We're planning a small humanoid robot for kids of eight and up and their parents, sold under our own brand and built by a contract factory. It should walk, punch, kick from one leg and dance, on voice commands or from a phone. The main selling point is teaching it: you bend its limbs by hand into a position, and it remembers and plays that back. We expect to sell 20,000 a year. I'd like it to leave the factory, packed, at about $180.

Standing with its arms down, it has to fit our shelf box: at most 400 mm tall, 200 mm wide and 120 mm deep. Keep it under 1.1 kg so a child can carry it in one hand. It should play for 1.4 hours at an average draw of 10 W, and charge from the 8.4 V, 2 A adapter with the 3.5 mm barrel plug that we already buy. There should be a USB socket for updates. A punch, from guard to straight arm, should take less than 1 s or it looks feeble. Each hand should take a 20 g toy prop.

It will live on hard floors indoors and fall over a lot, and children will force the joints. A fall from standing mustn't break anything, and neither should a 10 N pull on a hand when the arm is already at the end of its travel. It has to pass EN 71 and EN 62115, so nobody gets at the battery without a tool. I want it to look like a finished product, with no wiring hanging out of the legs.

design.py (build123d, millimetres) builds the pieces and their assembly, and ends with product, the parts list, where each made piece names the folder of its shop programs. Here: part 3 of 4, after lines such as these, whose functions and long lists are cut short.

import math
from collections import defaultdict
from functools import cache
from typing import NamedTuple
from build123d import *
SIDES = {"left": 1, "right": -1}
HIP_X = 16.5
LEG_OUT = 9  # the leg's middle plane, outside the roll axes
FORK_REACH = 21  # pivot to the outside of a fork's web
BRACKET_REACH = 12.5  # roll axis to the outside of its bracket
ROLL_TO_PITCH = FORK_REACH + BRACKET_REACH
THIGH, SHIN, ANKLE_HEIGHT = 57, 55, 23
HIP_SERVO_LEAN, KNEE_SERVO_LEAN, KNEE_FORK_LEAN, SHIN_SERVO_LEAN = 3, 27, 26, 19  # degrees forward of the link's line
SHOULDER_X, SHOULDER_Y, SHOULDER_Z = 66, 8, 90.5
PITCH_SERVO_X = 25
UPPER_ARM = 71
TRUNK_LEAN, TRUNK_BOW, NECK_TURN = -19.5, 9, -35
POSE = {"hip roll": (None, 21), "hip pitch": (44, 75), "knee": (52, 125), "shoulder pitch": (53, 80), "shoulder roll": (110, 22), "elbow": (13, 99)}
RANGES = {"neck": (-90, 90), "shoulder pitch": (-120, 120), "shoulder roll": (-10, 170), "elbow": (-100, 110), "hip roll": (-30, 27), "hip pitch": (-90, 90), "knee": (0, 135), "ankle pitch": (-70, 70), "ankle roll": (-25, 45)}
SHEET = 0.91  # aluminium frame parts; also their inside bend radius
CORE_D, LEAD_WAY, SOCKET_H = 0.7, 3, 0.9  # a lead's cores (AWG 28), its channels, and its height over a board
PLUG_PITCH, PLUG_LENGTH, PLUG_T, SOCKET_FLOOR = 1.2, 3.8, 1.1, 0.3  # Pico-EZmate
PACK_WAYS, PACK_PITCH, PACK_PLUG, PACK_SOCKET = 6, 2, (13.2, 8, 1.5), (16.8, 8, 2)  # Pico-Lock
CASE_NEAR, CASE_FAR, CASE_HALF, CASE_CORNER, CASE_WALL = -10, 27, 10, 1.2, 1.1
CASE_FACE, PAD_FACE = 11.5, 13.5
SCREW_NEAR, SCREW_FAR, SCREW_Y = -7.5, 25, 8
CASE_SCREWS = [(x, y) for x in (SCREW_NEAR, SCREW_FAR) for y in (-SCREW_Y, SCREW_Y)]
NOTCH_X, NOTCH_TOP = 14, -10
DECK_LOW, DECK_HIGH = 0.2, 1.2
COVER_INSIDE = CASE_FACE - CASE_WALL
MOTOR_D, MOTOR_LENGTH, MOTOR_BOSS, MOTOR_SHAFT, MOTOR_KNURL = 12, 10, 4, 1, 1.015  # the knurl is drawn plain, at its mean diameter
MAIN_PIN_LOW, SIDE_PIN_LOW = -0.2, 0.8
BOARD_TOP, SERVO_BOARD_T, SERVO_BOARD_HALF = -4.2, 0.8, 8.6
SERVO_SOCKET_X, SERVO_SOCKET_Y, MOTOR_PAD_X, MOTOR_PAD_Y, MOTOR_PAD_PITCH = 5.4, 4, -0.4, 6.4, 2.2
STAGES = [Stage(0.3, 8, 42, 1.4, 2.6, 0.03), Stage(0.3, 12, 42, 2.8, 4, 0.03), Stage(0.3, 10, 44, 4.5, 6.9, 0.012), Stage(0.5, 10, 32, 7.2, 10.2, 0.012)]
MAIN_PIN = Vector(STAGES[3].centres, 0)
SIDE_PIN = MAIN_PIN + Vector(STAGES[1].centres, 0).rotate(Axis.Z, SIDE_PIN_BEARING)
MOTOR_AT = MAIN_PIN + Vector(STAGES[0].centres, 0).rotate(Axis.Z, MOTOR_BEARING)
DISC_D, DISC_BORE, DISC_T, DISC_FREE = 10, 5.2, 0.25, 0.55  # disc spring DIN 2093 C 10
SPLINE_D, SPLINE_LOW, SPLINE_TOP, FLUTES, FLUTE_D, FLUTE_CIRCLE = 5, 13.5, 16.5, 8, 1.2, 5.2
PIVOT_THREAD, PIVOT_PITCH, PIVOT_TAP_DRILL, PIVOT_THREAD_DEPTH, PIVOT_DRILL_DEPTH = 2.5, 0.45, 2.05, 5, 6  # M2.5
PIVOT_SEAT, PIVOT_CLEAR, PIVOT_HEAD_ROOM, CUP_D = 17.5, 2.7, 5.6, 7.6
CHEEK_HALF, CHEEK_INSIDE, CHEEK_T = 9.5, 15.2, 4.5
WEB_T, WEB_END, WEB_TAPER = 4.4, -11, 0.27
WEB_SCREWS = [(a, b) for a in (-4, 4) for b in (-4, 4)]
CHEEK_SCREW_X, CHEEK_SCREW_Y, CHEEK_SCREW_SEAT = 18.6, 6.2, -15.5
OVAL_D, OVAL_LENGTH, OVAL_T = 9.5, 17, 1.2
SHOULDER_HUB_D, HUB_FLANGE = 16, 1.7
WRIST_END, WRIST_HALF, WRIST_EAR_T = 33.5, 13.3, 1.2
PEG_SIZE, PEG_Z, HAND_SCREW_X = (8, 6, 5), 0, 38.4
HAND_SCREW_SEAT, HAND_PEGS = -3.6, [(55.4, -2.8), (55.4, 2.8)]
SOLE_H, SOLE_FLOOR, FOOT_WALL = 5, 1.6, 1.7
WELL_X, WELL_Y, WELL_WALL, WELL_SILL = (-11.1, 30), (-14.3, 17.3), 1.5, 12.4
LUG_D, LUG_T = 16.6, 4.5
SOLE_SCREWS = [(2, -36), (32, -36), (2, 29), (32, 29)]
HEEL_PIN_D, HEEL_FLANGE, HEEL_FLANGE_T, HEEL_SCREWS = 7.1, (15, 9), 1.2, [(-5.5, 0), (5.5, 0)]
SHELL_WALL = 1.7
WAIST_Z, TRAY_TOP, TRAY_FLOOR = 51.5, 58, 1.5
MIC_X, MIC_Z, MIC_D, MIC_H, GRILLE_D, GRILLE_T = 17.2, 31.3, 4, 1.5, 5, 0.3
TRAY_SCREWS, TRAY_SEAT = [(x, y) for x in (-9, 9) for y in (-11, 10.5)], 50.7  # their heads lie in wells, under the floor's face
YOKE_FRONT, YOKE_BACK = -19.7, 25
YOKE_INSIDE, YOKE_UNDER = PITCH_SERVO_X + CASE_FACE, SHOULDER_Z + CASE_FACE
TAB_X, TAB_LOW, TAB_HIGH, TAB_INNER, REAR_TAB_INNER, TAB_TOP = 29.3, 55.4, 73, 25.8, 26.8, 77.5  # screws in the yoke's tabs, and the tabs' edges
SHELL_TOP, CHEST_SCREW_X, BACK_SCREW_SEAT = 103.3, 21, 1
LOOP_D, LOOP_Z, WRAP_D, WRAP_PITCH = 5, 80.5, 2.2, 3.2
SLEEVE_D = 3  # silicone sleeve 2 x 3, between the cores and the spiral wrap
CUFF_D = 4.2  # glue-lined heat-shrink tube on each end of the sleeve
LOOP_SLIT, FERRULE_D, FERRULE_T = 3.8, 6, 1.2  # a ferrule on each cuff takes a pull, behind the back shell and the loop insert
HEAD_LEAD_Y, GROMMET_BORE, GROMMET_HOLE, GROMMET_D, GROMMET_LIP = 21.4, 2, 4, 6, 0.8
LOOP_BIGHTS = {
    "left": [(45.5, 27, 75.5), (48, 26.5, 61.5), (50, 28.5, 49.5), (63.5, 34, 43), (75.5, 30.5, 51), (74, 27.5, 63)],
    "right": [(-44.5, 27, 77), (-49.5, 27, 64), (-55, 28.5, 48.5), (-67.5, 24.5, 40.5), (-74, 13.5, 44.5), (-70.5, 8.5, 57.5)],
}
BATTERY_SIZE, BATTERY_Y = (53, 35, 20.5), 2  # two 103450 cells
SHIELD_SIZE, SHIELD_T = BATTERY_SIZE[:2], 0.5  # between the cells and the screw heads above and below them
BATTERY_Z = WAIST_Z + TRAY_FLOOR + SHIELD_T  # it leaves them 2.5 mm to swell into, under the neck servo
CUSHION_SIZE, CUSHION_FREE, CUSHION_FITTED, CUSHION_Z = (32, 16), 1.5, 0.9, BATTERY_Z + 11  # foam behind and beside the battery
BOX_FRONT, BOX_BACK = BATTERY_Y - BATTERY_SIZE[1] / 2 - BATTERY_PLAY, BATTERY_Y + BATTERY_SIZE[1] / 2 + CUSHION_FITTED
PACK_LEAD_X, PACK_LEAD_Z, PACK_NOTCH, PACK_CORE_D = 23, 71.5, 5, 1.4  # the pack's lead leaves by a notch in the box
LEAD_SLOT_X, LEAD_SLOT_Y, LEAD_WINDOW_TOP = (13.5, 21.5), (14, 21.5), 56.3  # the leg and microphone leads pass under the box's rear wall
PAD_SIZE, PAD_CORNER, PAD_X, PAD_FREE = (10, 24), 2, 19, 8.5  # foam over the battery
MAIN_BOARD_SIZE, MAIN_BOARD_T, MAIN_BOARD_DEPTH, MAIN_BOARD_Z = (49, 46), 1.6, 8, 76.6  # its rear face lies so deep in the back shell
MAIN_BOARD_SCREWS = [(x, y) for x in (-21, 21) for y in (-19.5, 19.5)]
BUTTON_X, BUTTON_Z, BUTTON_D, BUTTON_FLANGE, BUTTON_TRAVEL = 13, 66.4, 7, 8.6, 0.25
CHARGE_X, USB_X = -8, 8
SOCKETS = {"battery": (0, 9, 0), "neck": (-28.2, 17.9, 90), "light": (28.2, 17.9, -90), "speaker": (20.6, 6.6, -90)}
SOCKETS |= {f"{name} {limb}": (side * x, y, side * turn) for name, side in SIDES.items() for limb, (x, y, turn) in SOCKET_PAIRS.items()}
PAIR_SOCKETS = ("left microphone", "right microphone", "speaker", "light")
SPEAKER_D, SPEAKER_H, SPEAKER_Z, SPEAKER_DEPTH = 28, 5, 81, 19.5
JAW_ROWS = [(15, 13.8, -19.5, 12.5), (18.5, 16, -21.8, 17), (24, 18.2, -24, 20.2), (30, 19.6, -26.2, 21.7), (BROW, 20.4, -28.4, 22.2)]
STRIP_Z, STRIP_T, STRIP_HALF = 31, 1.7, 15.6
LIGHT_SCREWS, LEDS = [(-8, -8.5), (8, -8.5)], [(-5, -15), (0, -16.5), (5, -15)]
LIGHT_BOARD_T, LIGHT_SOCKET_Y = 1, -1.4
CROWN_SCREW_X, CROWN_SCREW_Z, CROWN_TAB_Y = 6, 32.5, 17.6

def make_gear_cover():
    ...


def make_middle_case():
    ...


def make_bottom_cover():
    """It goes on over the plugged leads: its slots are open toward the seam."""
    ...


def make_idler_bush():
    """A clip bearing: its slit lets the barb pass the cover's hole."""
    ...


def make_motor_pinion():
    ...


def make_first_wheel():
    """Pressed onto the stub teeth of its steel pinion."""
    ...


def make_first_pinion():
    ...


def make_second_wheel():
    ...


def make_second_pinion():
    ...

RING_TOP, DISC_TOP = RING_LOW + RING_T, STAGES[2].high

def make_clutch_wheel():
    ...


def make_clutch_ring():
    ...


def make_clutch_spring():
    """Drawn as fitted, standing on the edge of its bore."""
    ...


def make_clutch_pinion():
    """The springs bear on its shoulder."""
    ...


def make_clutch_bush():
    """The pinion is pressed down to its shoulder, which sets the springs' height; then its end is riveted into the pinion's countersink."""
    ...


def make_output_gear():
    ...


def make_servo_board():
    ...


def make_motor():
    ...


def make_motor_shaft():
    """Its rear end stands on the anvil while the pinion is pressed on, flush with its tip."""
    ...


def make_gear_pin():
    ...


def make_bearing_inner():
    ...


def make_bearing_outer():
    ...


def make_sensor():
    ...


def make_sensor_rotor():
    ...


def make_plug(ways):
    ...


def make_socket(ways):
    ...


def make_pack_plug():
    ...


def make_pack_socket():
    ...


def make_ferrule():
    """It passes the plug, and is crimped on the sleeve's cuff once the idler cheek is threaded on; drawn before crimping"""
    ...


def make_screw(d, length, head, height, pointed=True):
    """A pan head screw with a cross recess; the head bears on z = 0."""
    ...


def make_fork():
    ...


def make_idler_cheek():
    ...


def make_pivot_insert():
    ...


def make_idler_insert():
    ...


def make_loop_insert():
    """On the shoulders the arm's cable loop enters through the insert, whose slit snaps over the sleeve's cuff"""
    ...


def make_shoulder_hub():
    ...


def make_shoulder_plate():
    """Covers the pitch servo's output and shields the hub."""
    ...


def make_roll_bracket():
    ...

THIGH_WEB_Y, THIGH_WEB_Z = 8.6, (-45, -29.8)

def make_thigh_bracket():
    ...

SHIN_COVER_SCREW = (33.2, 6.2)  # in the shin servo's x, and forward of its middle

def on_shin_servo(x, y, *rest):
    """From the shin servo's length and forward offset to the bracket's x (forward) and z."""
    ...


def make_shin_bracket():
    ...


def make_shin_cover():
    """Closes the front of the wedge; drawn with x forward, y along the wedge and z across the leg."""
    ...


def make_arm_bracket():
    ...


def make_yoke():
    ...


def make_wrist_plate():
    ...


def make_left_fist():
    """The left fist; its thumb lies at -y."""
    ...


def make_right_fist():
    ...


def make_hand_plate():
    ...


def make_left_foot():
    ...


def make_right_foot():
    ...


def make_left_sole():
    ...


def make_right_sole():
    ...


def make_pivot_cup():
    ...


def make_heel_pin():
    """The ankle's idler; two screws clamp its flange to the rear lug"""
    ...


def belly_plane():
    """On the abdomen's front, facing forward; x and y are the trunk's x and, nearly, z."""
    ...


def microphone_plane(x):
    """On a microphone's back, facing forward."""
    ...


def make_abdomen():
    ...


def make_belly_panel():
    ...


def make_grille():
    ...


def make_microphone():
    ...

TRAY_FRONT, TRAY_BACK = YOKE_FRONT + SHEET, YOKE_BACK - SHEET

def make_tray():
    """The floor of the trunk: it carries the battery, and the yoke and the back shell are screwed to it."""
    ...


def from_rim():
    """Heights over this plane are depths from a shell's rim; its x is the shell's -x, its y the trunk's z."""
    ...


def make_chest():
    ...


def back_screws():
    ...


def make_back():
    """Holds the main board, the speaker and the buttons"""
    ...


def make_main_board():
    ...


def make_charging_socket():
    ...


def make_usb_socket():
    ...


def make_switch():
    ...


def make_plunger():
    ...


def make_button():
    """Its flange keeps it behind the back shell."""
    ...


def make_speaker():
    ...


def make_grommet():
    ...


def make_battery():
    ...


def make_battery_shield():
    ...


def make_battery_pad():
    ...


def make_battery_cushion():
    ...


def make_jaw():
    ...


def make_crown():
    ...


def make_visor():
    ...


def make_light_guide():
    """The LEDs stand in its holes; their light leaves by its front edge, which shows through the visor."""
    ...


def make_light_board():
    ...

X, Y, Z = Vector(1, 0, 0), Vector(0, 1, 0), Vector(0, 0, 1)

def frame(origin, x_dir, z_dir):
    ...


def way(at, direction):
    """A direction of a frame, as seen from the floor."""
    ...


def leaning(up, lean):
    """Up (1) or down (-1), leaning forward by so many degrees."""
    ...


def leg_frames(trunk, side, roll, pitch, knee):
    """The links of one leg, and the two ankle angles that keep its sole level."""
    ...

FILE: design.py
def stance():
    """Every link's frame and every joint's angle."""
    angles = {f"{name} {joint}": pair[k] for joint, pair in POSE.items() for k, name in enumerate(SIDES)} | {"neck": NECK_TURN}
    trunk = Rot(0, TRUNK_LEAN, 0) * Rot(TRUNK_BOW, 0, 0)

    def leg(name):
        return leg_frames(trunk, SIDES[name], *[angles[f"{name} {joint}"] for joint in ("hip roll", "hip pitch", "knee")])

    trunk = Pos(0, 0, -leg("right")[0]["foot"].position.Z) * trunk
    closed, spread = 0, 40
    for _ in range(30):
        roll = angles["left hip roll"] = (closed + spread) / 2
        closed, spread = (roll, spread) if leg("left")[0]["foot"].position.Z < 0 else (closed, roll)
    links = {"trunk": trunk, "head": trunk * Pos(0, SHOULDER_Y, SHOULDER_Z) * Rot(0, 0, NECK_TURN)}
    for name, side in SIDES.items():
        frames, ankles = leg(name)
        frames["shoulder"] = trunk * Pos(side * SHOULDER_X, SHOULDER_Y, SHOULDER_Z) * Rot(-angles[f"{name} shoulder pitch"], 0, 0)
        frames["upper arm"] = frames["shoulder"] * Rot(0, -side * angles[f"{name} shoulder roll"], 0)
        frames["forearm"] = frames["upper arm"] * Pos(0, 0, -UPPER_ARM) * Rot(-angles[f"{name} elbow"], 0, 0)
        links |= {f"{name} {link}": at for link, at in frames.items()}
        angles |= {f"{name} {joint}": angle for joint, angle in ankles.items()}
    return links, angles


# ================================================================ what goes where, and in which order
LINKS, ANGLES = stance()
PLACES, BODIES = defaultdict(list), defaultdict(list, trunk=[])
JOINS, JOINTS, COUPLES, DRIVES, GROUPS, CABLES = [], [], [], [], [], []
FLIP = Rot(180, 0, 0)
BRACKET_TRAVEL, BACK_TRAVEL = 20, 35  # so far a servo stands off its bracket, and the back off the trunk, while their leads are plugged


def copy(piece, body, at):
    PLACES[piece].append(at)
    BODIES[body].append(name := f"{piece}-{len(PLACES[piece])}")
    return name


def put(copies, at=None, direction=Z, travel=25):
    """A step of the assembly: the copies come from that direction of the frame."""
    step = {"put": [copies] if isinstance(copies, str) else copies}
    return step if at is None else step | {"from": way(at, direction), "travel": travel}


def put_by(copies, at, *moves):
    return {"put": [copies], "path": [way(at, move) for move in moves]}


def group(name, steps):
    GROUPS.append({"group": name, "steps": steps})
    return "@" + name


def screws(kind, body, at, places, z=0):
    """Screws that bear on the height z of a frame and point down its z axis; gives their step."""
    return put([copy(kind, body, at * Pos(x, y, z)) for x, y in places], at, Z, 14)


def plugged(piece, body, at, socket):
    JOINS.append([plug := copy(piece, body, at), socket, "press"])
    return plug


def bearing(case, shaft):
    """The angle by which a shaft is turned in its case."""
    turn = way(case.inverse() * shaft, X)
    return math.degrees(math.atan2(turn.Y, turn.X))


def meshed(angle, centre, count, other, other_count):
    """The angle at which a gear at other meshes with one at centre."""
    line = math.degrees(math.atan2(other.Y - centre.Y, other.X - centre.X))
    return (line + 180 + 180 / other_count - (angle - line) * count / other_count) % 360


class Servo:
    """One servo with its joint. case and output: (body, frame) of its two sides; the child is the one that the joint moves.
    later: which of its case screws (x, y, face) also hold a bracket, and are driven with it.
    leads: which of its sockets are used, "hub" or "notch". It is built with its board open, and is shut by closed() once they are plugged."""

    def __init__(self, joint, case, output, case_is_child, axis, later, leads=("hub", "notch")):
        self.leads = leads
        (self.body, self.at), (self.out_body, self.out_at), self.joint, self.later = case, output, joint, later
        parent, child = (self.out_body, self.body) if case_is_child else (self.body, self.out_body)
        axis, limits = way(LINKS[child], axis), RANGES[joint.removeprefix("left ").removeprefix("right ")]
        JOINTS.append({"name": joint, "type": "hinge", "on": parent, "moves": child, "at": self.at.position, "axis": axis, "range": [round(limit - ANGLES[joint], 1) for limit in limits]})
        # The shaft is set in its spline so that the sensor is near its centre in the middle of the joint's range
        sense = round(axis.dot(way(self.at, Z))) * (-1 if case_is_child else 1)
        middle = bearing(self.at, self.out_at) + sense * (sum(limits) / 2 - ANGLES[joint])
        self.shaft_at, self.steps = self.out_at * Rot(0, 0, -round(middle * FLUTES / 360) * 360 / FLUTES), []
        self.gear_train(sense)
        self.electronics()
        self.steps += self.case_screws(False, faces=(1,))
        self.group = group(f"{joint} servo", self.steps)

    def fixed(self, piece, place=(0, 0, 0)):
        return copy(piece, self.body, self.at * Pos(place))

    def gear_train(self, sense):
        at, (first, second, third, last) = self.at, STAGES
        clutch = meshed(bearing(at, self.shaft_at), Vector(), last.wheel, MAIN_PIN, last.pinion)
        middle = meshed(clutch, MAIN_PIN, third.wheel, SIDE_PIN, third.pinion)
        quiet = meshed(middle, SIDE_PIN, second.wheel, MAIN_PIN, second.pinion)
        rotor = meshed(quiet, MAIN_PIN, first.wheel, MOTOR_AT, first.pinion)

        def shaft(name, centre, angle, *pieces):
            body = f"{self.joint} {name}"
            JOINTS.append({"name": body, "type": "hinge", "on": self.body, "moves": body, "at": (at * Pos(centre)).position, "axis": way(at, Z)})
            return [copy(piece, body, at * Pos(centre) * Rot(0, 0, angle)) for piece in pieces]

        self.case, motor, cover = self.fixed("Middle case"), self.fixed("Motor", MOTOR_AT), self.fixed("Gear cover")
        pins = [self.fixed("Gear pin", MAIN_PIN + Z * MAIN_PIN_LOW), self.fixed("Gear pin", SIDE_PIN + Z * SIDE_PIN_LOW)]
        self.output = copy("Output gear", self.out_body, self.shaft_at)
        inner, outer = copy("Bearing inner ring", self.out_body, self.out_at * Pos(0, 0, COVER_INSIDE)), self.fixed("Bearing outer ring", Z * COVER_INSIDE)
        # The clutch is one body, although its wheel slips on its ring in a fall
        pinion, wheel, ring, bush = shaft("clutch", MAIN_PIN, clutch, "Clutch pinion", "Clutch wheel", "Clutch ring", "Clutch bush")
        discs = [copy("Clutch spring", f"{self.joint} clutch", at * Pos(MAIN_PIN) * place) for place in (Pos(0, 0, RING_TOP), Pos(0, 0, DISC_TOP) * FLIP)]
        pinion_2, wheel_2 = shaft("second gear", SIDE_PIN, middle, "Second pinion", "Second wheel")
        pinion_1, wheel_1 = shaft("first gear", MAIN_PIN, quiet, "First pinion", "First wheel")
        spindle, motor_pinion = shaft("motor", MOTOR_AT, rotor, "Motor shaft", "Motor pinion")
        drive = self.joint
        for name, stage, between in (("clutch", last, [pinion, self.output]), ("second gear", third, [pinion_2, wheel]), ("first gear", second, [pinion_1, wheel_2]), ("motor", first, [motor_pinion, wheel_1])):
            COUPLES.append({"follows": f"{self.joint} {name}", "drive": drive, "ratio": -sense * stage.wheel / stage.pinion, "between": between})
            drive, sense = f"{self.joint} {name}", 1
        # 3.2 mN m at stall and 14,000 rpm without load, through 259 to 1 at 73 per cent
        DRIVES.append({"joint": self.joint, "by": [motor, spindle], "rated": 0.25, "peak": 0.6, "speed": 300, "brake": False})
        pressed = [*[(pin, self.case) for pin in pins], (motor_pinion, spindle), (wheel_1, pinion_1), (wheel_2, pinion_2), (pinion, bush), (inner, self.output), (outer, cover)]
        JOINS.extend([[motor, self.case, "glue"], [bush, pinion, "stake"], *[[*pair, "press"] for pair in pressed]])
        drive_unit = group(f"{self.joint} motor", [put([motor, spindle]), put(motor_pinion, at, Z, 8)])
        gear_1 = group(f"{self.joint} first gear", [put(pinion_1), put(wheel_1, at, -Z, 8)])
        gear_2 = group(f"{self.joint} second gear", [put(pinion_2), put(wheel_2, at, -Z, 8)])
        clutch = group(f"{self.joint} clutch", [put(pinion), *[put(part, at, -Z, 8) for part in (*discs[::-1], ring, wheel, bush)]])
        self.steps += [put(self.case), put(pins, at), put(drive_unit, at, -Z), *[put(part, at) for part in (gear_1, gear_2, clutch, self.output, [inner, outer], cover)]]

    def electronics(self):
        at = self.at
        top = at * Pos(0, 0, BOARD_TOP) * FLIP
        board, sensor = copy("Servo board", self.body, top), self.fixed("Position sensor", Z * BOARD_TOP)
        rotor = copy("Position sensor rotor", self.out_body, self.shaft_at * Pos(0, 0, BOARD_TOP))
        places = {use: top * Pos(SERVO_SOCKET_X, side * SERVO_SOCKET_Y, SERVO_BOARD_T) * Rot(0, 0, -90 * side) for use, side in (("hub", 1), ("notch", -1))}
        sockets = {use: copy("Bus socket", self.body, place) for use, place in places.items()}
        self.plugs = [plugged("Bus plug", self.body, places[use], sockets[use]) for use in self.leads]
        JOINS.extend([*[[part, board, "solder"] for part in (sensor, *sockets.values())], [board, self.case, "press"], [rotor, self.output, "press"]])
        self.steps.append(put(group(f"{self.joint} board", [put(board), put([sensor, rotor], at), put(list(sockets.values()), top)]), at, -Z))

    def closed(self):
        """The servo, plugged and shut before it meets its fork or bracket; the free end of the hub's lead passes through cover and bush."""
        at, cover = self.at, self.fixed("Bottom cover")
        steps = [put(self.group), put(self.plugs, at, -Z, 15), put(cover, at, -Z)]
        if self.body != "trunk":
            JOINS.append([bush := self.fixed("Idler bush"), cover, "snap"])
            steps.append(put(bush, at, -Z))
        return group(f"{self.joint} servo with leads", steps + self.case_screws(False, faces=(-1,)))

    def case_screws(self, later=True, lift=SHEET, only=lambda x: True, faces=(1, -1)):
        steps = []
        for face in faces:
            at, places = self.at if face > 0 else self.at * FLIP, [(x, face * y) for x, y in CASE_SCREWS if self.later(x, y, face) == later and only(x)]
            steps += [screws("Bracket screw" if later else "Long screw", self.body, at, places, CASE_FACE + lift * later)] if places else []
        return steps

    def driven(self, piece, at):
        """The link that is pressed onto the output."""
        JOINS.append([link := copy(piece, self.out_body, at), self.output, "press"])
        return link

    def pivot_screw(self):
        return screws("Pivot screw", self.out_body, self.out_at, [(0, 0)], PIVOT_SEAT)

    def fork(self):
        self.driven_cheek = self.driven("Fork", self.out_at)
        return self.driven_cheek

    def web(self, x_dir):
        """The frame of what is screwed to the fork's web."""
        return self.out_at * frame((FORK_REACH, 0, 0), x_dir, X)

    def close_fork(self, loop=False):
        """Steps that thread the idler cheek on the lead's free end and fit it, the pivot screw and both inserts; loop: the arm's cable loop leaves here."""
        body, at = self.out_body, self.out_at
        oval_insert, idler, ring = copy("Loop insert" if loop else "Idler insert", body, at), copy("Idler cheek", body, at), copy("Pivot insert", body, at)
        JOINS.extend([[oval_insert, idler, "glue"], [ring, self.driven_cheek, "glue"]])
        fixing = screws("Long screw", body, at * FLIP, [(CHEEK_SCREW_X, y) for y in (-CHEEK_SCREW_Y, CHEEK_SCREW_Y)], -CHEEK_SCREW_SEAT)
        ferrule = [put(copy("Ferrule", body, at * Pos(0, 0, OVAL_T - CHEEK_INSIDE - CHEEK_T)), at, -Z, 10)] if loop else []
        return [put(idler, at, -Z, 15), fixing, *ferrule, put(oval_insert, at, -Z, 10), self.pivot_screw(), put(ring, at, Z, 10)]

    def take_fork(self, bracket, x_dir):
        """Steps that press the fork, with its empty bracket, onto the shut servo, and close it; the lead then hangs out of the bracket."""
        web = self.web(x_dir)
        steps = [put(self.fork()), put(copy(bracket, self.out_body, web), web), screws("Short screw", self.out_body, web, WEB_SCREWS, SHEET)]
        return [put(group(f"{self.joint} fork", steps), self.at, Z, 45), *self.close_fork()]

    def into_bracket(self, at, direction):
        """Steps that set the shut servo into its bracket and screw it in."""
        return [put(self.closed(), at, direction, BRACKET_TRAVEL), *self.case_screws()]


def on(link, origin, x_dir, z_dir):
    return link, LINKS[link] * frame(origin, x_dir, z_dir)


def motor_end(x, y, face):
    return x > 0


SLIDE_OFF = SPLINE_TOP - SPLINE_LOW + 0.15


def build_leg(name, side):
    hip, thigh, shin, ankle, foot = (f"{name} {link}" for link in ("hip", "thigh", "shin", "ankle", "foot"))
    out, zero, ankle_axis = X * side, (0, 0, 0), (-side * LEG_OUT, 0, -ROLL_TO_PITCH)
    hip_roll = Servo(f"{name} hip roll", on(hip, zero, out, -Y), on("trunk", (side * HIP_X, 0, 0), Z, -Y), True, Y * -side, lambda x, y, face: y * side < 0)
    hip_pitch = Servo(f"{name} hip pitch", on(thigh, zero, leaning(-1, HIP_SERVO_LEAN), out), on(hip, (side * LEG_OUT, 0, -ROLL_TO_PITCH), Z, out), True, -X, motor_end)
    knee = Servo(f"{name} knee", on(thigh, (0, 0, -THIGH), leaning(1, KNEE_SERVO_LEAN), out), on(shin, zero, leaning(-1, KNEE_FORK_LEAN), out), False, X, motor_end)
    ankle_pitch = Servo(f"{name} ankle pitch", on(shin, (0, 0, -SHIN), leaning(1, SHIN_SERVO_LEAN), out), on(ankle, zero, -Z, out), False, -X, motor_end)
    ankle_roll = Servo(f"{name} ankle roll", on(ankle, ankle_axis, out, -Y), on(foot, (0, 0, ANKLE_HEIGHT), X, -Y), False, Y * side, lambda x, y, face: y * side > 0, ["notch"])

    # From the thigh outward: each servo's lead is threaded out through its fork, and plugged into the next servo while that lies open
    wedge, (x, z) = knee.web(Y * -side), on_shin_servo(*SHIN_COVER_SCREW)
    steps = [put(knee.closed()), put(copy("Thigh bracket", thigh, LINKS[thigh] * frame((0, THIGH_WEB_Y, 0), Z, -Y)), knee.at, X), *knee.case_screws(), *hip_pitch.into_bracket(hip_pitch.at, -X)]
    steps += [*knee.take_fork("Shin bracket", Y * -side), *ankle_pitch.into_bracket(ankle_pitch.at, -X)]
    steps += [put(copy("Shin cover", shin, wedge * Rot(90, 0, 0)), wedge, X), *[screws("Short screw", shin, wedge * frame((x, 0, z), X, Y * flank), [(0, 0)], CASE_FACE + SHEET) for flank in (-1, 1)]]
    for pitch, roll in ((hip_pitch, hip_roll), (ankle_pitch, ankle_roll)):
        steps += [*pitch.take_fork("Roll bracket", Z), *roll.into_bracket(pitch.web(Z), Z)]

    floor, lugs = LINKS[foot], ankle_roll.out_at
    shell, pin, cup = ankle_roll.driven(f"{name.title()} foot", floor), copy("Heel pin", foot, lugs), copy("Pivot cup", foot, lugs)
    JOINS.append([cup, shell, "glue"])
    steps += [put_by(shell, floor, Y * -SLIDE_OFF, Z * -35), put(pin, lugs, -Z, 45), screws("Short screw", foot, lugs * FLIP, HEEL_SCREWS, WELL_Y[1] + LUG_T + HEEL_FLANGE_T)]
    steps += [ankle_roll.pivot_screw(), put(cup, lugs, Z, 45)]
    steps += [put(copy(f"{name.title()} sole", foot, floor), floor, -Z), screws("Shell screw", foot, floor * FLIP, [(side * x, -y) for x, y in SOLE_SCREWS], 1.4 - SOLE_H)]
    fixing = [put(hip_roll.fork(), LINKS["trunk"], -Z), screws("Flange screw", "trunk", hip_roll.web(Z), WEB_SCREWS, SHELL_WALL)]
    return [hip_roll, hip_pitch, knee, ankle_pitch, ankle_roll], fixing, [put_by(group(f"{name} leg", steps), LINKS[hip], Y * 45, Z * -45), *hip_roll.close_fork()]


def build_arm(name, side):
    shoulder, upper, fore = (f"{name} {link}" for link in ("shoulder", "upper arm", "forearm"))
    out, zero = X * side, (0, 0, 0)
    pitch = Servo(f"{name} shoulder pitch", on("trunk", (side * PITCH_SERVO_X, SHOULDER_Y, SHOULDER_Z), -Y, out), on(shoulder, out * (PITCH_SERVO_X - SHOULDER_X), -Y, out), False, -X, lambda x, y, face: face > 0, ["hub"])
    roll = Servo(f"{name} shoulder roll", on(upper, zero, -Z, -Y), on(shoulder, zero, -out, -Y), True, Y * -side, motor_end)
    elbow = Servo(f"{name} elbow", on(fore, zero, -Z, out), on(upper, (0, 0, -UPPER_ARM), Z, out), True, -X, motor_end, ["hub"])

    hand = elbow.at
    steps = [put(elbow.closed()), *elbow.take_fork("Arm bracket", Z), *roll.into_bracket(roll.at, -X)]
    steps += [put(copy("Wrist plate", fore, hand), hand, X), *elbow.case_screws(lift=WRIST_EAR_T), put(copy(f"{name.title()} fist", fore, hand), hand, X)]
    arm = group(f"{name} arm", steps + [put(copy("Hand plate", fore, hand), hand), screws("Long screw", fore, hand * FLIP, [(HAND_SCREW_X, 0)], -HAND_SCREW_SEAT)])
    web = roll.web(Z)
    fork = group(shoulder, [put(roll.fork()), put(pitch.driven("Shoulder hub", pitch.out_at), web), screws("Flange screw", shoulder, web, WEB_SCREWS, HUB_FLANGE)])
    mounting = [put_by(pitch.closed(), pitch.at, Z * -5.5, X * -50), *pitch.case_screws(only=lambda x: x > 0), put(copy("Shoulder plate", "trunk", pitch.at), pitch.at), *pitch.case_screws(lift=SHEET + 1, only=lambda x: x < 0)]
    return [pitch, roll, elbow], mounting, [put(fork, pitch.at), pitch.pivot_screw(), put_by(arm, roll.out_at, Z * -SLIDE_OFF, X * -45), *roll.close_fork(loop=True)]


def build_head():
    neck = Servo("neck", on("trunk", (0, SHOULDER_Y, SHOULDER_Z), -Y, Z), on("head", (0, 0, 0), X, Z), False, Z, lambda x, y, face: face > 0, ["hub"])
    at, board_z = LINKS["head"], STRIP_Z + STRIP_T + LIGHT_BOARD_T
    face = group("face", [put(copy("Visor", "head", at)), put(copy("Light guide", "head", at), at, Y, 35)])
    under = at * Pos(0, 0, board_z) * Rot(0, 180, 0)
    place = under * Pos(0, LIGHT_SOCKET_Y, LIGHT_BOARD_T) * Rot(0, 0, 180)
    JOINS.append([socket := copy("Pair socket", "head", place), board := copy("Light board", "head", under), "solder"])
    light = group("light", [put(board), put(socket, under), put(plugged("Pair plug", "head", place, socket), under)])
    steps = [put(neck.driven("Jaw", at), at), neck.pivot_screw(), put(face, at), put(light, at), screws("Long screw", "head", at, LIGHT_SCREWS, board_z)]
    steps += [put(copy("Crown", "head", at), at), screws("Short screw", "head", at * from_rim().location, [(x, CROWN_SCREW_Z) for x in (-CROWN_SCREW_X, CROWN_SCREW_X)], CROWN_TAB_Y + 1.2)]
    return [neck], [put_by(neck.closed(), neck.at, Z * -5.5, X * -50), *neck.case_screws()], steps


BACK = LINKS["trunk"] * Pos(0, YOKE_BACK, 0)
MAIN_BOARD = BACK * frame((0, MAIN_BOARD_DEPTH, MAIN_BOARD_Z), X, -Y)


def socket_frame(name):
    x, y, turn = SOCKETS[name]
    return MAIN_BOARD * Pos(x, y, MAIN_BOARD_T) * Rot(0, 0, turn)


def build_back():
    """It goes on last; all leads are plugged while it lies open behind the trunk."""
    inside = BACK * from_rim().location
    shell, board, speaker = copy("Back", "trunk", BACK), copy("Main board", "trunk", MAIN_BOARD), copy("Speaker", "trunk", inside * Pos(0, SPEAKER_Z, SPEAKER_DEPTH))
    JOINS.append([speaker, shell, "glue"])
    steps = [put(board)]
    for name, x in (("power button", -BUTTON_X), ("link button", BUTTON_X)):
        at = inside * Pos(x, BUTTON_Z, MAIN_BOARD_DEPTH)
        switch, plunger, button = copy("Switch", "trunk", at), copy("Switch plunger", name, at), copy("Button", name, at)
        JOINTS.append({"name": name, "type": "slide", "on": "trunk", "moves": name, "at": at.position, "axis": way(at, -Z), "range": [0, BUTTON_TRAVEL]})
        JOINS.extend([[switch, board, "solder"], [button, plunger, "glue"]])
        steps += [put([switch, plunger], at), put(button, at)]
    kinds = {name: "Battery" if name == "battery" else "Pair" if name in PAIR_SOCKETS else "Bus" for name in SOCKETS}
    sockets = {name: copy(f"{kind} socket", "trunk", socket_frame(name)) for name, kind in kinds.items()}
    pack_plug, *plugs = [plugged(f"{kind} plug", "trunk", socket_frame(name), sockets[name]) for name, kind in kinds.items()]
    sockets |= {name: copy(name, "trunk", MAIN_BOARD * Pos(x, -MAIN_BOARD_SIZE[1] / 2, MAIN_BOARD_T)) for name, x in (("Charging socket", CHARGE_X), ("USB socket", USB_X))}
    JOINS.extend([socket, board, "solder"] for socket in sockets.values())
    steps.append(put(list(sockets.values()), MAIN_BOARD))
    ferrules = [copy("Ferrule", "trunk", BACK * frame((side * (YOKE_INSIDE - SHELL_WALL - 0.35), CUFF_D / 2, LOOP_Z), Y, X * -side)) for side in SIDES.values()]
    steps = [put(shell), put(speaker, BACK, -Y, 30), put(group("main board", steps), BACK, -Y, 30), screws("Shell screw", "trunk", MAIN_BOARD, MAIN_BOARD_SCREWS, MAIN_BOARD_T)]
    return group("back", steps + [put(plugs, MAIN_BOARD), put_by(pack_plug, MAIN_BOARD, Y * -6.3, Z * 25), put(ferrules, MAIN_BOARD)])


def build_robot():
    """Places every copy, and gives the servos by limb and the order of assembly."""
    trunk = LINKS["trunk"]
    legs, arms, head = [build_leg(*side) for side in SIDES.items()], [build_arm(*side) for side in SIDES.items()], build_head()
    belly, forward, rearward = trunk * belly_plane().location, trunk * Plane.XZ.location, trunk * from_rim().location
    abdomen, panel = copy("Abdomen", "trunk", trunk), copy("Belly panel", "trunk", belly)
    mics = [copy("Microphone", "trunk", trunk * microphone_plane(x).location) for x in (-MIC_X, MIC_X)]
    grilles = [copy("Grille", "trunk", belly * Pos(x, MIC_Z, -0.5 - GRILLE_T)) for x in (-MIC_X, MIC_X)]
    JOINS.extend([part, abdomen, "glue"] for part in (panel, *mics, *grilles))
    order = [put(abdomen), *legs[0][1], *legs[1][1], put(panel, belly), put(mics, forward), put(grilles, belly), *legs[0][2], *legs[1][2]]

    battery = copy("Battery", "trunk", trunk * Pos(0, BATTERY_Y, BATTERY_Z))
    top = trunk * Pos(0, BATTERY_Y, BATTERY_Z + BATTERY_SIZE[2])
    shield, pads = copy("Battery shield", "trunk", top), [copy("Battery pad", "trunk", top * Pos(x, 0, SHIELD_T)) for x in (-PAD_X, PAD_X)]
    liner = copy("Battery shield", "trunk", trunk * Pos(0, BATTERY_Y, BATTERY_Z - SHIELD_T))
    faces = {(side * BATTERY_SIZE[0] / 2, 0): X * side for side in (-1, 1)} | {(0, BATTERY_SIZE[1] / 2): Y}
    cushions = {copy("Battery cushion", "trunk", trunk * frame((x, BATTERY_Y + y, CUSHION_Z), Z.cross(out), out)): out for (x, y), out in faces.items()}
    JOINS.extend([*[[part, battery, "glue"] for part in (shield, liner, *cushions)], *[[pad, shield, "glue"] for pad in pads]])
    order += [put(copy("Tray", "trunk", trunk), trunk), screws("Shell screw", "trunk", trunk, TRAY_SCREWS, TRAY_SEAT)]
    pack = [put(battery), put(liner, trunk, -Z), put(shield, trunk), put(pads, trunk), *[put(cushion, trunk, out) for cushion, out in cushions.items()]]
    order.append(put(group("pack", pack), trunk, Z, 30))

    top_plate, grommet = copy("Yoke", "trunk", trunk * Pos(0, 0, YOKE_UNDER + SHEET) * Rot(0, 180, 0)), copy("Grommet", "trunk", trunk * Pos(0, HEAD_LEAD_Y, YOKE_UNDER))
    JOINS.append([grommet, top_plate, "snap"])
    steps = [put(top_plate), put(grommet, trunk, Z, 10), *arms[0][1], *arms[1][1], *head[1]]
    steps += [put(copy("Chest", "trunk", trunk * Pos(0, YOKE_FRONT, 0) * Rot(0, 0, 180)), trunk, -Y), screws("Shell screw", "trunk", rearward, [(x, TAB_HIGH) for x in (-CHEST_SCREW_X, CHEST_SCREW_X)], TRAY_FRONT)]
    order += [put(group("frame", steps), trunk, Z, 40), screws("Shell screw", "trunk", forward, [(x, TAB_LOW) for x in (-TAB_X, TAB_X)], -YOKE_FRONT)]
    order += [step for limb in (*arms, head) for step in limb[2]]
    order += [put(build_back(), trunk, Y, BACK_TRAVEL), screws("Shell screw", "trunk", rearward, back_screws(), YOKE_BACK + BACK_SCREW_SEAT)]
    return [limb[0] for limb in (*legs, *arms, head)], GROUPS + order


# ================================================================ leads
# Each lead comes ready made, with a keyed plug at both ends. One end is plugged and its servo shut; the free end is threaded through bottom cover,
# bush, idler cheek, web and bracket, and plugged on the next servo's open board, whose cover has slots. A bight in each bracket lets that servo stand off meanwhile.
BUS, PAIR = ("black",) * 3, ("red", "black")


def way_through(corners, d=CORE_D):
    """[body, point, heading] along corners (body, point), each rounded to four diameters as far as its neighbours allow."""
    points = [point for _, point in corners]
    through = [[corners[0][0], points[0], (points[1] - points[0]).normalized()]]
    shares = [0.85, *[0.48] * (len(points) - 3), 0.85]
    for before, (body, corner), after, first, second in zip(points, corners[1:], points[2:], shares, shares[1:]):
        arrive, leave = corner - before, after - corner
        reach = min(max(4 * d * math.tan(math.radians(arrive.get_angle(leave)) / 2), 0.5), first * arrive.length, second * leave.length)
        through += [[body, corner - arrive.normalized() * reach, arrive.normalized()], [body, corner + leave.normalized() * reach, leave.normalized()]]
    return [*through, [corners[-1][0], points[-1], (points[-1] - points[-2]).normalized()]]


def beside(through, radius, start, step=0):
    """The rows of a line that keeps a radius from the middle one, and turns round it by step degrees a row."""
    last = through[0][2]
    aside = Plane((0, 0, 0), z_dir=last).x_dir * radius
    for number, (body, point, heading) in enumerate(through):
        aside, last = aside - (last + heading) * aside.dot(heading) / (1 + last.dot(heading)), heading
        offset = aside.rotate(Axis((0, 0, 0), heading), start + step * number)
        yield [body, point + offset, (heading * WRAP_PITCH / (2 * math.pi) + heading.cross(offset)).normalized() if step else heading]


def bundle(through, colours, d=CORE_D):
    """One cable a core; the cores keep their places round the middle line through every bend."""
    radius = d / 2 / math.sin(math.pi / len(colours)) if len(colours) > 1 else 0
    for number, colour in enumerate(colours):
        CABLES.append({"d": d, "finish": f"{colour} rubber", "through": list(beside(through, radius, 360 * number / len(colours)))})


def lead(corners, colours=BUS, d=CORE_D):
    bundle(way_through(corners, d), colours, d)


def along(body, at, *points):
    return [(body, (at * Pos(point)).position) for point in points]


def in_trunk(*points):
    return along("trunk", LINKS["trunk"], *points)


LANES = (20.6, 23.1, 25.3, 27.5)  # the depths at which the leads' bights lie between the servos and the main board


def from_socket(name, lane, *points, side=1):
    """From a plug on the main board to its lane, and on through the trunk; each bight lets the back shell stand 35 mm off with its leads plugged in."""
    mouth, lift = -PLUG_LENGTH / 2, YOKE_BACK + MAIN_BOARD_DEPTH - MAIN_BOARD_T - lane
    return along("trunk", socket_frame(name), (0, mouth, SOCKET_H), (0, mouth - 2.6, SOCKET_H), (0, mouth - 3.4, lift)) + in_trunk(*[(side * x, y, z) for x, y, z in points])


SOCKET_Z, NOTCH_Z = BOARD_TOP - SERVO_BOARD_T - SOCKET_H, NOTCH_TOP - 0.8
NOTCH_PLUG = [(SERVO_SOCKET_X + PLUG_LENGTH / 2, SERVO_SOCKET_Y, SOCKET_Z), (9, SERVO_SOCKET_Y, SOCKET_Z - 1)]


def by_hub(servo):
    """From the idler's bore to the servo's first plug; the lead twists on the joint's axis."""
    return along(servo.body, servo.at, (0, 0, SOCKET_Z - 1.4), (0.6, -SERVO_SOCKET_Y, SOCKET_Z - 0.5), (SERVO_SOCKET_X - PLUG_LENGTH / 2, -SERVO_SOCKET_Y, SOCKET_Z))


def by_fork(servo):
    """In at the web's hole, down its groove and under the insert to the hub."""
    groove, floor = FORK_REACH - WEB_T + 1, -CHEEK_INSIDE
    return along(servo.out_body, servo.out_at, (groove, 0, 0), (groove, 0, floor - 1), (11, 0, floor - 1), (7, 0, floor - 2.3), (0, 0, floor - 2.4)) + by_hub(servo)


def by_end(servo):
    """From the servo's second socket out of the notch at its motor end."""
    return along(servo.body, servo.at, *NOTCH_PLUG, (12, 5.8, -9), (19.5, 4.6, NOTCH_Z), (24, 0, NOTCH_Z), (CASE_FAR + 3, 0, NOTCH_Z))


def by_side(servo, side, beyond):
    """From the second socket out of the notch on one side."""
    inside = [(11, 5, -9.2)] if side > 0 else [(10.2, 3.4, -9), (11.2, 0, NOTCH_Z)]
    return along(servo.body, servo.at, *NOTCH_PLUG, *inside, (NOTCH_X, side * 7, NOTCH_Z), (NOTCH_X, side * (CASE_HALF + beyond), NOTCH_Z))


def under_bracket(servo, side):
    """On in a flat bight between a roll servo and its bracket, round the web's screws, to the bracket's hole."""
    gap = (BRACKET_REACH - SHEET - CASE_HALF) / 2
    y = side * (CASE_HALF + gap)
    return by_side(servo, side, gap) + along(servo.body, servo.at, (NOTCH_X + 2, y, -8), (SCREW_FAR, y, -8), (SCREW_FAR, y, 0), (LEG_OUT, y, 0))


def past_battery(x):
    """Down behind the battery's box, and through the tray's window and slot."""
    return [(x, LANES[1], LEAD_WINDOW_TOP - 1), (x, BOX_BACK, WAIST_Z + 1.3), (x, 16.5, WAIST_Z - 1), (x, 0, WAIST_Z - 6)]


def pack_lead():
    """It makes a U behind the battery's box, and fans out to its plug; the thin pair is the thermistor's."""
    socket, y, low = socket_frame("battery"), TRAY_BACK + 2.1, WAIST_Z + 5
    corners = in_trunk((0, y, PACK_LEAD_Z - 2), (0, y, low), (PACK_LEAD_X, y, low), (PACK_LEAD_X, y, PACK_LEAD_Z), (PACK_LEAD_X, BATTERY_Y + BATTERY_SIZE[1] / 2, PACK_LEAD_Z))
    middle = way_through(corners, PACK_CORE_D)
    cores = sorted((list(beside(middle, PACK_CORE_D, 360 * k / PACK_WAYS)) for k in range(PACK_WAYS)), key=lambda rows: rows[0][1].dot(way(socket, X)))
    for number, (rows, colour) in enumerate(zip(cores, ("red", "red", "white", "white", "black", "black"))):
        pin = socket * Pos((number - (PACK_WAYS - 1) / 2) * PACK_PITCH, 2 - PACK_PLUG[1], PACK_SOCKET[2] / 2)
        CABLES.append({"d": CORE_D if colour == "white" else PACK_CORE_D, "finish": f"{colour} rubber", "through": [["trunk", pin.position, way(socket, -Y)], *rows]})


def arm_loop(name, side, roll):
    """The lead to the arm, in its sleeve. Idler cheek and ferrules are threaded on from its free end, then the ferrules are crimped on the cuffs and the spiral wrap is wound on.
    The loop bends all along, but is drawn as swinging with the shoulder fork"""
    trunk, start = LINKS["trunk"], (side * YOKE_INSIDE, YOKE_BACK + CUFF_D / 2, LOOP_Z)
    outward, inward = way(trunk, X * side), way(roll.out_at, Z)
    root, *points = [point for _, point in in_trunk(start, *LOOP_BIGHTS[name]) + along(roll.out_body, roll.out_at, (0, 0, -CHEEK_INSIDE - CHEEK_T))]
    chord = (points[0] - root).normalized()  # of the arc in which it leaves the trunk
    middle = Edge.make_spline(points, [chord * 2 * chord.dot(outward) - outward, inward])

    def rows(spacing, end=1):
        count = round(middle.length * end / spacing)
        return [[roll.out_body, middle @ (end * k / count), middle % (end * k / count)] for k in range(count + 1)]

    bight = [["trunk", root - outward * 4, outward], ["trunk", root, outward], *rows(8), [roll.out_body, points[-1] + inward * (OVAL_T + FERRULE_T), inward]]
    CABLES.extend({"d": d, "finish": "black rubber", "through": through} for d, through in ((SLEEVE_D, bight), (CUFF_D, bight[:2]), (CUFF_D, bight[-2:])))
    CABLES.append({"d": WRAP_D, "finish": "black rubber", "through": list(beside(rows(WRAP_PITCH / 4, 0.98), (LOOP_D - WRAP_D) / 2 + 0.1, 0, 90))})
    inside = way_through(from_socket(f"{name} arm", LANES[3], (18, LANES[3], 85), (13.5, LANES[3], 85), (13.5, *start[1:]), (YOKE_INSIDE, *start[1:]), side=side))[:-1]
    bundle(inside + bight + way_through(along(roll.out_body, roll.out_at, (0, 0, -CHEEK_INSIDE)) + by_hub(roll)), BUS)

def lay_leads(limbs):
    *legs, left_arm, right_arm, (neck,) = limbs
    for (name, side), (hip_roll, hip_pitch, knee, ankle_pitch, ankle_roll), (pitch, roll, elbow) in zip(SIDES.items(), legs, (left_arm, right_arm)):
        lead(from_socket(f"{name} leg", LANES[3] + 2, (16, LANES[3], 62), (8, LANES[2], 68), (8, LANES[2], 77), (15.5, LANES[1], 77), *past_battery(15.5), side=side) + by_fork(hip_roll))
        lead(under_bracket(hip_roll, -side) + by_fork(hip_pitch))
        thigh = along(hip_pitch.body, hip_pitch.at, (30.5, side * 6, -8), (30.5, side * 6, 8), (38, side * 7.6, 8))
        lead(by_end(hip_pitch) + thigh + by_side(knee, -side, 3.5)[::-1])
        shin = along(ankle_pitch.body, ankle_pitch.at, (35, side * 1.5, 9), (29.5, side * -3, 9))
        lead(by_fork(knee)[::-1] + along(knee.out_body, knee.out_at, (FORK_REACH + 4.5, 0, 0)) + shin + by_end(ankle_pitch)[::-1])
        lead(by_fork(ankle_pitch)[::-1] + under_bracket(ankle_roll, side)[::-1])
        gap = PITCH_SERVO_X - CASE_FACE - 1.5
        bight = [(32, LANES[0], 82), (32, LANES[0], 99), (gap, LANES[0], 99), (gap, LANES[0], SHOULDER_Z), (gap, SHOULDER_Y, SHOULDER_Z)]
        lead(from_socket(f"{name} shoulder", LANES[2], *bight, side=side) + by_hub(pitch))
        arm_loop(name, side, roll)
        lead(by_end(roll) + along(roll.body, roll.at, (44, -5, -8), (44, -5, 8), (33, 0, 8), (33, 0, 0)) + by_fork(elbow))
        mic = along("trunk", LINKS["trunk"] * microphone_plane(side * MIC_X).location, (0, 0, -6), (0, 0, -0.2))
        lead(from_socket(f"{name} microphone", LANES[3], (14, LANES[3], 98.5), (19, LANES[1], 98.5), *past_battery(19), (19, -4, 40), side=side) + mic, PAIR)
    low = SHOULDER_Z - CASE_FACE - 1.3
    lead(from_socket("neck", LANES[2], (8, LANES[2], 94.5), (8, LANES[2], 84), (0, LANES[2], low), (0, SHOULDER_Y, low)) + by_hub(neck))
    socket = STRIP_Z + STRIP_T - SOCKET_H
    slack = [(0, 7.8, 20.5), (9, 10, 22), (9, 10, 28), (0, 7.8, socket)]  # paid out as the head turns
    light = along("head", LINKS["head"], (0, 7.8, JAW_ROWS[0][0] - 1), *slack, (0, LIGHT_SOCKET_Y + PLUG_LENGTH / 2, socket))
    lead(from_socket("light", LANES[2], (11, LANES[2], 94.5), (11, HEAD_LEAD_Y, 80), (0, HEAD_LEAD_Y, 80), (0, HEAD_LEAD_Y, YOKE_UNDER + 3)) + light, PAIR)
    over_board = [(10.5, YOKE_BACK + 4, 83), (10.5, YOKE_BACK + 4, 100.6), (10.5, YOKE_BACK + 11.5, 100.6), (10.5, YOKE_BACK + 12.6, 94)]
    lead(from_socket("speaker", YOKE_BACK + 4, *over_board, (0, YOKE_BACK + 12.8, SPEAKER_Z + 9), (0, YOKE_BACK + SPEAKER_DEPTH - 3.1, SPEAKER_Z + 9)), PAIR)
    pack_lead()
    for way_out, colour in zip((-1, 1), PAIR):
        for servo in (servo for limb in limbs for servo in limb):
            x, y, end = MOTOR_PAD_X + way_out * MOTOR_PAD_PITCH / 2, -MOTOR_PAD_Y, DECK_LOW - MOTOR_LENGTH
            over_board = [(x, y, BOARD_TOP - SERVO_BOARD_T), (x + 1, y - way_out * 0.3, -8.8), (8, y + 1 - way_out * 0.4, -9.4)]
            under_motor = [(10.5, y + 1.5 - way_out * 0.4, end - 1.3), MOTOR_AT + (-2.5, -way_out * 1.5, end - 1.4), MOTOR_AT + (0, -way_out * 1.5, end)]
            lead(along(servo.body, servo.at, *over_board, *under_motor), [colour], 0.5)


# ================================================================ the routine
LEG_JOINTS = ("hip roll", "hip pitch", "knee")


def planted(name, shift):
    """Roll, pitch and knee angle that keep a sole in its place while the trunk shifts level by (x, y)."""
    angles, goal = Vector([ANGLES[f"{name} {joint}"] for joint in LEG_JOINTS]), LINKS[f"{name} foot"].position - Vector(shift)

    def sole(angles):
        return leg_frames(LINKS["trunk"], SIDES[name], *angles)[0]["foot"].position

    for _ in range(6):
        miss, (a, b, c) = goal - sole(angles), (sole(angles + step) - sole(angles) for step in (X, Y, Z))
        angles += Vector(miss.dot(b.cross(c)), miss.dot(c.cross(a)), miss.dot(a.cross(b))) / a.dot(b.cross(c))
    return tuple(angles)


def figure(seconds, neck, arms, shift, raised=None):
    """arms: pitch, roll and elbow, left and right, or None as drawn; shift: the trunk's, over the feet; raised: roll, pitch and knee of the left leg."""
    angles = dict(ANGLES, neck=neck)
    for (name, side), arm, leg in zip(SIDES.items(), arms, (raised or planted("left", shift), planted("right", shift))):
        if arm:
            angles |= dict(zip((f"{name} {joint}" for joint in ("shoulder pitch", "shoulder roll", "elbow")), arm))
        angles |= dict(zip((f"{name} {joint}" for joint in LEG_JOINTS), leg))
        angles |= {f"{name} {joint}": angle for joint, angle in leg_frames(LINKS["trunk"], side, *leg)[1].items()}
    return {"move": {joint: round(angle - ANGLES[joint], 1) for joint, angle in angles.items()}, "seconds": seconds}


def routine():
    """The weight goes over the right foot, midway between its ankle and knee, before the left foot lifts. Knee lift, kick and punches;
    the foot comes down, the body sways back with the arms spread, and returns to the pose."""
    guard, punch, spread, knee_up, kick = (35, 14, 100), (100, 12, 5), (10, 140, 20), (8, 78, 118), (12, 78, 45)
    over_foot, after_kick, sway = (-18, -10), (-18, -3), (10, 4)
    clear = planted("left", Vector(over_foot) + (6, 0, -12))  # the sole just off the floor
    figures = [(1, 0, (guard, guard), over_foot), (0.5, 0, (guard, guard), over_foot, clear), (0.7, 0, (guard, guard), over_foot, knee_up), (0.8, 10, (guard, punch), after_kick, kick)]
    figures += [(0.8, -15, (punch, guard), over_foot, knee_up), (0.7, 0, (guard, guard), over_foot, clear), (0.5, 0, (guard, guard), over_foot)]
    figures += [(1.2, 60, (spread, spread), sway), (1, NECK_TURN, (None, None), (0, 0))]
    return [{"light": True, "seconds": 0.2}, *[figure(*row) for row in figures]]


def copies(piece, shape):
    return [at * shape for at in PLACES[piece]]


def made(folder, material, finish):
    return {"folder": folder, "material": material, "finish": finish}


def bought(name, material, finish, grams):
    return {"bought": name, "material": material, "finish": finish, "grams": grams}


if __name__ == "__main__":
    limbs, order = build_robot()
    lay_leads(limbs)
    assembly = Compound(children=[
        *copies("Gear cover", make_gear_cover()),  # Gear cover
        *copies("Middle case", make_middle_case()),  # Middle case
        *copies("Bottom cover", make_bottom_cover()),  # Bottom cover
        *copies("Idler bush", make_idler_bush()),  # Idler bush
        *copies("Motor", make_motor()),  # Motor
        *copies("Motor shaft", make_motor_shaft()),  # Motor shaft
        *copies("Motor pinion", make_motor_pinion()),  # Motor pinion
        *copies("First wheel", make_first_wheel()),  # First wheel
        *copies("First pinion", make_first_pinion()),  # First pinion
        *copies("Second wheel", make_second_wheel()),  # Second wheel
        *copies("Second pinion", make_second_pinion()),  # Second pinion
        *copies("Clutch wheel", make_clutch_wheel()),  # Clutch wheel
        *copies("Clutch ring", make_clutch_ring()),  # Clutch ring
        *copies("Clutch spring", make_clutch_spring()),  # Clutch spring
        *copies("Clutch pinion", make_clutch_pinion()),  # Clutch pinion
        *copies("Clutch bush", make_clutch_bush()),  # Clutch bush
        *copies("Output gear", make_output_gear()),  # Output gear
        *copies("Gear pin", make_gear_pin()),  # Gear pin
        *copies("Bearing inner ring", make_bearing_inner()),  # Bearing inner ring
        *copies("Bearing outer ring", make_bearing_outer()),  # Bearing outer ring
        *copies("Servo board", make_servo_board()),  # Servo board
        *copies("Position sensor", make_sensor()),  # Position sensor
        *copies("Position sensor rotor", make_sensor_rotor()),  # Position sensor rotor
        *copies("Bus socket", make_socket(3)),  # Bus socket
        *copies("Bus plug", make_plug(3)),  # Bus plug
        *copies("Pair socket", make_socket(2)),  # Pair socket
        *copies("Pair plug", make_plug(2)),  # Pair plug
        *copies("Battery socket", make_pack_socket()),  # Battery socket
        *copies("Battery plug", make_pack_plug()),  # Battery plug
        *copies("Charging socket", make_charging_socket()),  # Charging socket
        *copies("USB socket", make_usb_socket()),  # USB socket
        *copies("Ferrule", make_ferrule()),  # Ferrule
        *copies("Fork", make_fork()),  # Fork
        *copies("Idler cheek", make_idler_cheek()),  # Idler cheek
        *copies("Pivot insert", make_pivot_insert()),  # Pivot insert
        *copies("Idler insert", make_idler_insert()),  # Idler insert
        *copies("Loop insert", make_loop_insert()),  # Loop insert
        *copies("Shoulder hub", make_shoulder_hub()),  # Shoulder hub
        *copies("Shoulder plate", make_shoulder_plate()),  # Shoulder plate
        *copies("Roll bracket", make_roll_bracket()),  # Roll bracket
        *copies("Thigh bracket", make_thigh_bracket()),  # Thigh bracket
        *copies("Shin bracket", make_shin_bracket()),  # Shin bracket
        *copies("Shin cover", make_shin_cover()),  # Shin cover
        *copies("Arm bracket", make_arm_bracket()),  # Arm bracket
        *copies("Wrist plate", make_wrist_plate()),  # Wrist plate
        *copies("Left fist", make_left_fist()),  # Left fist
        *copies("Right fist", make_right_fist()),  # Right fist
        *copies("Hand plate", make_hand_plate()),  # Hand plate
        *copies("Left foot", make_left_foot()),  # Left foot
        *copies("Right foot", make_right_foot()),  # Right foot
        *copies("Left sole", make_left_sole()),  # Left sole
        *copies("Right sole", make_right_sole()),  # Right sole
        *copies("Pivot cup", make_pivot_cup()),  # Pivot cup
        *copies("Heel pin", make_heel_pin()),  # Heel pin
        *copies("Abdomen", make_abdomen()),  # Abdomen
        *copies("Belly panel", make_belly_panel()),  # Belly panel
        *copies("Grille", make_grille()),  # Grille
        *copies("Microphone", make_microphone()),  # Microphone
        *copies("Tray", make_tray()),  # Tray
        *copies("Battery", make_battery()),  # Battery
        *copies("Battery shield", make_battery_shield()),  # Battery shield
        *copies("Battery pad", make_battery_pad()),  # Battery pad
        *copies("Battery cushion", make_battery_cushion()),  # Battery cushion
        *copies("Yoke", make_yoke()),  # Yoke
        *copies("Grommet", make_grommet()),  # Grommet
        *copies("Chest", make_chest()),  # Chest
        *copies("Back", make_back()),  # Back
        *copies("Main board", make_main_board()),  # Main board
        *copies("Switch", make_switch()),  # Switch
        *copies("Switch plunger", make_plunger()),  # Switch plunger
        *copies("Button", make_button()),  # Button
        *copies("Speaker", make_speaker()),  # Speaker
        *copies("Jaw", make_jaw()),  # Jaw
        *copies("Crown", make_crown()),  # Crown
        *copies("Visor", make_visor()),  # Visor
        *copies("Light guide", make_light_guide()),  # Light guide
        *copies("Light board", make_light_board()),  # Light board
        *copies("Short screw", make_screw(1.7, 5, 3.2, 1.41)),  # Short screw
        *copies("Flange screw", make_screw(1.7, 6, 3.2, 1.41)),  # Flange screw
        *copies("Long screw", make_screw(1.7, 10, 3.2, 1.41)),  # Long screw
        *copies("Bracket screw", make_screw(1.7, 12, 3.2, 1.41)),  # Bracket screw
        *copies("Shell screw", make_screw(2, 6, 3.8, 1.66)),  # Shell screw
        *copies("Pivot screw", make_screw(PIVOT_THREAD, 5, 5, 2.1, pointed=False)),  # Pivot screw
    ])

    GUNMETAL, BLACK, CHARCOAL, ANODISED = "#6b6c69 paint", "#232325 plastic", "#38393b plastic", "#2a2a2c anodised aluminium"
    NYLON, ACETAL, FRAME, SINTERED = "PA6-GF30", "acetal (POM)", "aluminium 5052-H32", "sintered steel"
    MOTOR, BEARING = "brushed coreless DC motor 12 x 10, knurled through shaft 1, 7.4 V, 14000 rpm, 3.2 mN m", "ball bearing MR85 5 x 8 x 2"
    SENSOR, SWITCH = "rotary position sensor, potentiometer 10k, 11 x 12 x 2.1, 333 degrees, hollow D shaft 4 x 3.5", "tactile switch 6 x 6 x 12, 2.6 N"
    product = {
        "name": "Interstellar Scout K1 Pro programmable humanoid robot",
        "yearly": 20000,
        "pieces": {
            "Gear cover": made("gear_cover", NYLON, BLACK),
            "Middle case": made("middle_case", NYLON, BLACK),
            "Bottom cover": made("bottom_cover", NYLON, BLACK),
            "Idler bush": made("idler_bush", ACETAL, CHARCOAL),
            "Motor": bought(MOTOR, "nickel-plated steel", "nickel", 5.5),
            "Motor shaft": bought(MOTOR, "stainless steel", "steel", 0.07),
            "Motor pinion": made("motor_pinion", "brass C360", "brass"),
            "First wheel": made("first_wheel", ACETAL, "white plastic"),
            "First pinion": made("first_pinion", "steel C45", "steel"),
            "Second wheel": made("second_wheel", "brass C360", "brass"),
            "Second pinion": made("second_pinion", "steel C45", "steel"),
            "Clutch wheel": made("clutch_wheel", SINTERED, "steel"),
            "Clutch ring": made("clutch_ring", SINTERED, "steel"),
            "Clutch spring": bought(f"disc spring DIN 2093 C 10, {DISC_D} x {DISC_BORE} x {DISC_T}, {DISC_FREE} high when free, 58 N at 0.325", "spring steel", "blackened steel", 0.11),
            "Clutch pinion": made("clutch_pinion", "steel C45", "steel"),
            "Clutch bush": made("clutch_bush", "brass C260", "brass") | {"set": True},
            "Output gear": made("output_gear", SINTERED, "steel") | {"threads": [{"male": False, "d": PIVOT_THREAD, "pitch": PIVOT_PITCH, "from": [0, 0, SPLINE_TOP], "to": [0, 0, SPLINE_TOP - PIVOT_THREAD_DEPTH]}]},
            "Gear pin": bought("hardened dowel pin 1.2 m6 x 12, steel", "hardened steel", "steel", 0.1),
            "Bearing inner ring": bought(BEARING, "bearing steel", "steel", 0.12),
            "Bearing outer ring": bought(BEARING, "bearing steel", "steel", 0.2),
            "Servo board": made("servo_board", "FR4", "green"),
            "Position sensor": bought(SENSOR, "PPS", BLACK, 0.3),
            "Position sensor rotor": bought(SENSOR, "PPS", "white plastic", 0.05),
            "Bus socket": bought("connector header Pico-EZmate 78171, 3 ways, 2.5 A", "LCP", BLACK, 0.04),
            "Bus plug": bought("keyed connector plug Pico-EZmate 78172, 3 ways, 2.5 A", "LCP", BLACK, 0.03),
            "Pair socket": bought("connector header Pico-EZmate 78171, 2 ways, 2.5 A", "LCP", BLACK, 0.03),
            "Pair plug": bought("keyed connector plug Pico-EZmate 78172, 2 ways, 2.5 A", "LCP", BLACK, 0.02),
            "Battery socket": bought("connector header Pico-Lock 205338, side entry, 6 ways, 5.5 A each", "PA9T", BLACK, 0.35),
            "Battery plug": bought("keyed connector plug Pico-Lock 205341, 6 ways, 5.5 A each", "PBT", BLACK, 0.3),
            "Charging socket": bought("DC power socket for a 3.5 mm barrel plug, pin 1.3, side entry, 6 x 11 x 5.5, 2 A", "PA9T", BLACK, 0.6),
            "USB socket": bought("USB Micro-B socket, side entry, 7.5 x 5 x 2.5", "stainless steel", "steel", 0.3),
            "Ferrule": bought("cable stop ferrule 4.6 x 6 x 1.2, crimped on the cable", "brass", "brass", 0.15),
            "Fork": made("fork", NYLON, GUNMETAL),
            "Idler cheek": made("idler_cheek", NYLON, GUNMETAL),
            "Pivot insert": made("pivot_insert", "ABS", CHARCOAL),
            "Idler insert": made("idler_insert", "ABS", CHARCOAL),
            "Loop insert": made("loop_insert", "ABS", CHARCOAL),
            "Shoulder hub": made("shoulder_hub", "zinc", "#2a2a2c paint"),
            "Shoulder plate": made("shoulder_plate", NYLON, BLACK),
            "Roll bracket": made("roll_bracket", FRAME, ANODISED),
            "Thigh bracket": made("thigh_bracket", FRAME, ANODISED),
            "Shin bracket": made("shin_bracket", FRAME, ANODISED),
            "Shin cover": made("shin_cover", NYLON, BLACK),
            "Arm bracket": made("arm_bracket", FRAME, ANODISED),
            "Wrist plate": made("wrist_plate", "PC-ABS", GUNMETAL),
            "Left fist": made("left_fist", "ABS", CHARCOAL),
            "Right fist": made("right_fist", "ABS", CHARCOAL),
            "Hand plate": made("hand_plate", "ABS", "#555654 paint"),
            "Left foot": made("left_foot", NYLON, GUNMETAL),
            "Right foot": made("right_foot", NYLON, GUNMETAL),
            "Left sole": made("left_sole", "ABS", CHARCOAL),
            "Right sole": made("right_sole", "ABS", CHARCOAL),
            "Pivot cup": made("pivot_cup", "ABS", CHARCOAL),
            "Heel pin": made("heel_pin", "PC-ABS", BLACK),
            "Abdomen": made("abdomen", "ABS", GUNMETAL),
            "Belly panel": made("belly_panel", "ABS", CHARCOAL),
            "Grille": made("grille", "nickel silver", "nickel silver"),
            "Microphone": bought("electret microphone type 4015, 4 x 1.5, -38 dB, 2 V", "aluminium", "aluminium", 0.05),
            "Tray": made("tray", NYLON, BLACK),
            "Battery": bought("lithium polymer battery pack 2S 103450, 7.4 V, 2000 mAh, 6 C, with balancing protection board and thermistor", "lithium pouch cells", "#2b5fa8 plastic", 82),
            "Battery shield": made("battery_shield", "PET", "white plastic"),
            "Battery pad": made("battery_pad", "foam", "black foam"),
            "Battery cushion": made("battery_cushion", "foam", "black foam"),
            "Yoke": made("yoke", FRAME, "#45474a anodised aluminium"),
            "Grommet": bought("cable grommet, bore 2, for a hole of 4 in 1 mm sheet", "rubber", "black rubber", 0.05),
            "Chest": made("chest", "ABS", GUNMETAL),
            "Back": made("back", "ABS", GUNMETAL),
            "Main board": made("main_board", "FR4", "green"),
            "Switch": bought(SWITCH, "PPA", BLACK, 0.25),
            "Switch plunger": bought(SWITCH, "PPA", BLACK, 0.1),
            "Button": made("button", "ABS", CHARCOAL),
            "Speaker": bought("mylar cone loudspeaker, 28 across, 8 ohm, 1 W", "zinc steel", "zinc steel", 5.5),
            "Jaw": made("jaw", "PC-ABS", GUNMETAL),
            "Crown": made("crown", "ABS", GUNMETAL),
            "Visor": made("visor", "PC", "#0a0d16 plastic"),
            "Light guide": made("light_guide", "acrylic", "#1ea2f2 plastic"),
            "Light board": made("light_board", "FR4", "green"),
            "Short screw": {"bought": "TAPPING 1.7x5", "finish": "blackened steel"},
            "Flange screw": {"bought": "TAPPING 1.7x6", "finish": "blackened steel"},
            "Long screw": {"bought": "TAPPING 1.7x10", "finish": "blackened steel"},
            "Bracket screw": {"bought": "TAPPING 1.7x12", "finish": "blackened steel"},
            "Shell screw": {"bought": "TAPPING 2x6", "finish": "blackened steel"},
            "Pivot screw": {"bought": "ISO7045 M2.5x5", "finish": "blackened steel"},  # with a thread-locking patch, which isn't drawn
        },
        "bodies": BODIES,
        "joins": JOINS,
        "joints": JOINTS,
        "couples": COUPLES,
        "drives": DRIVES,
        "balances": True,
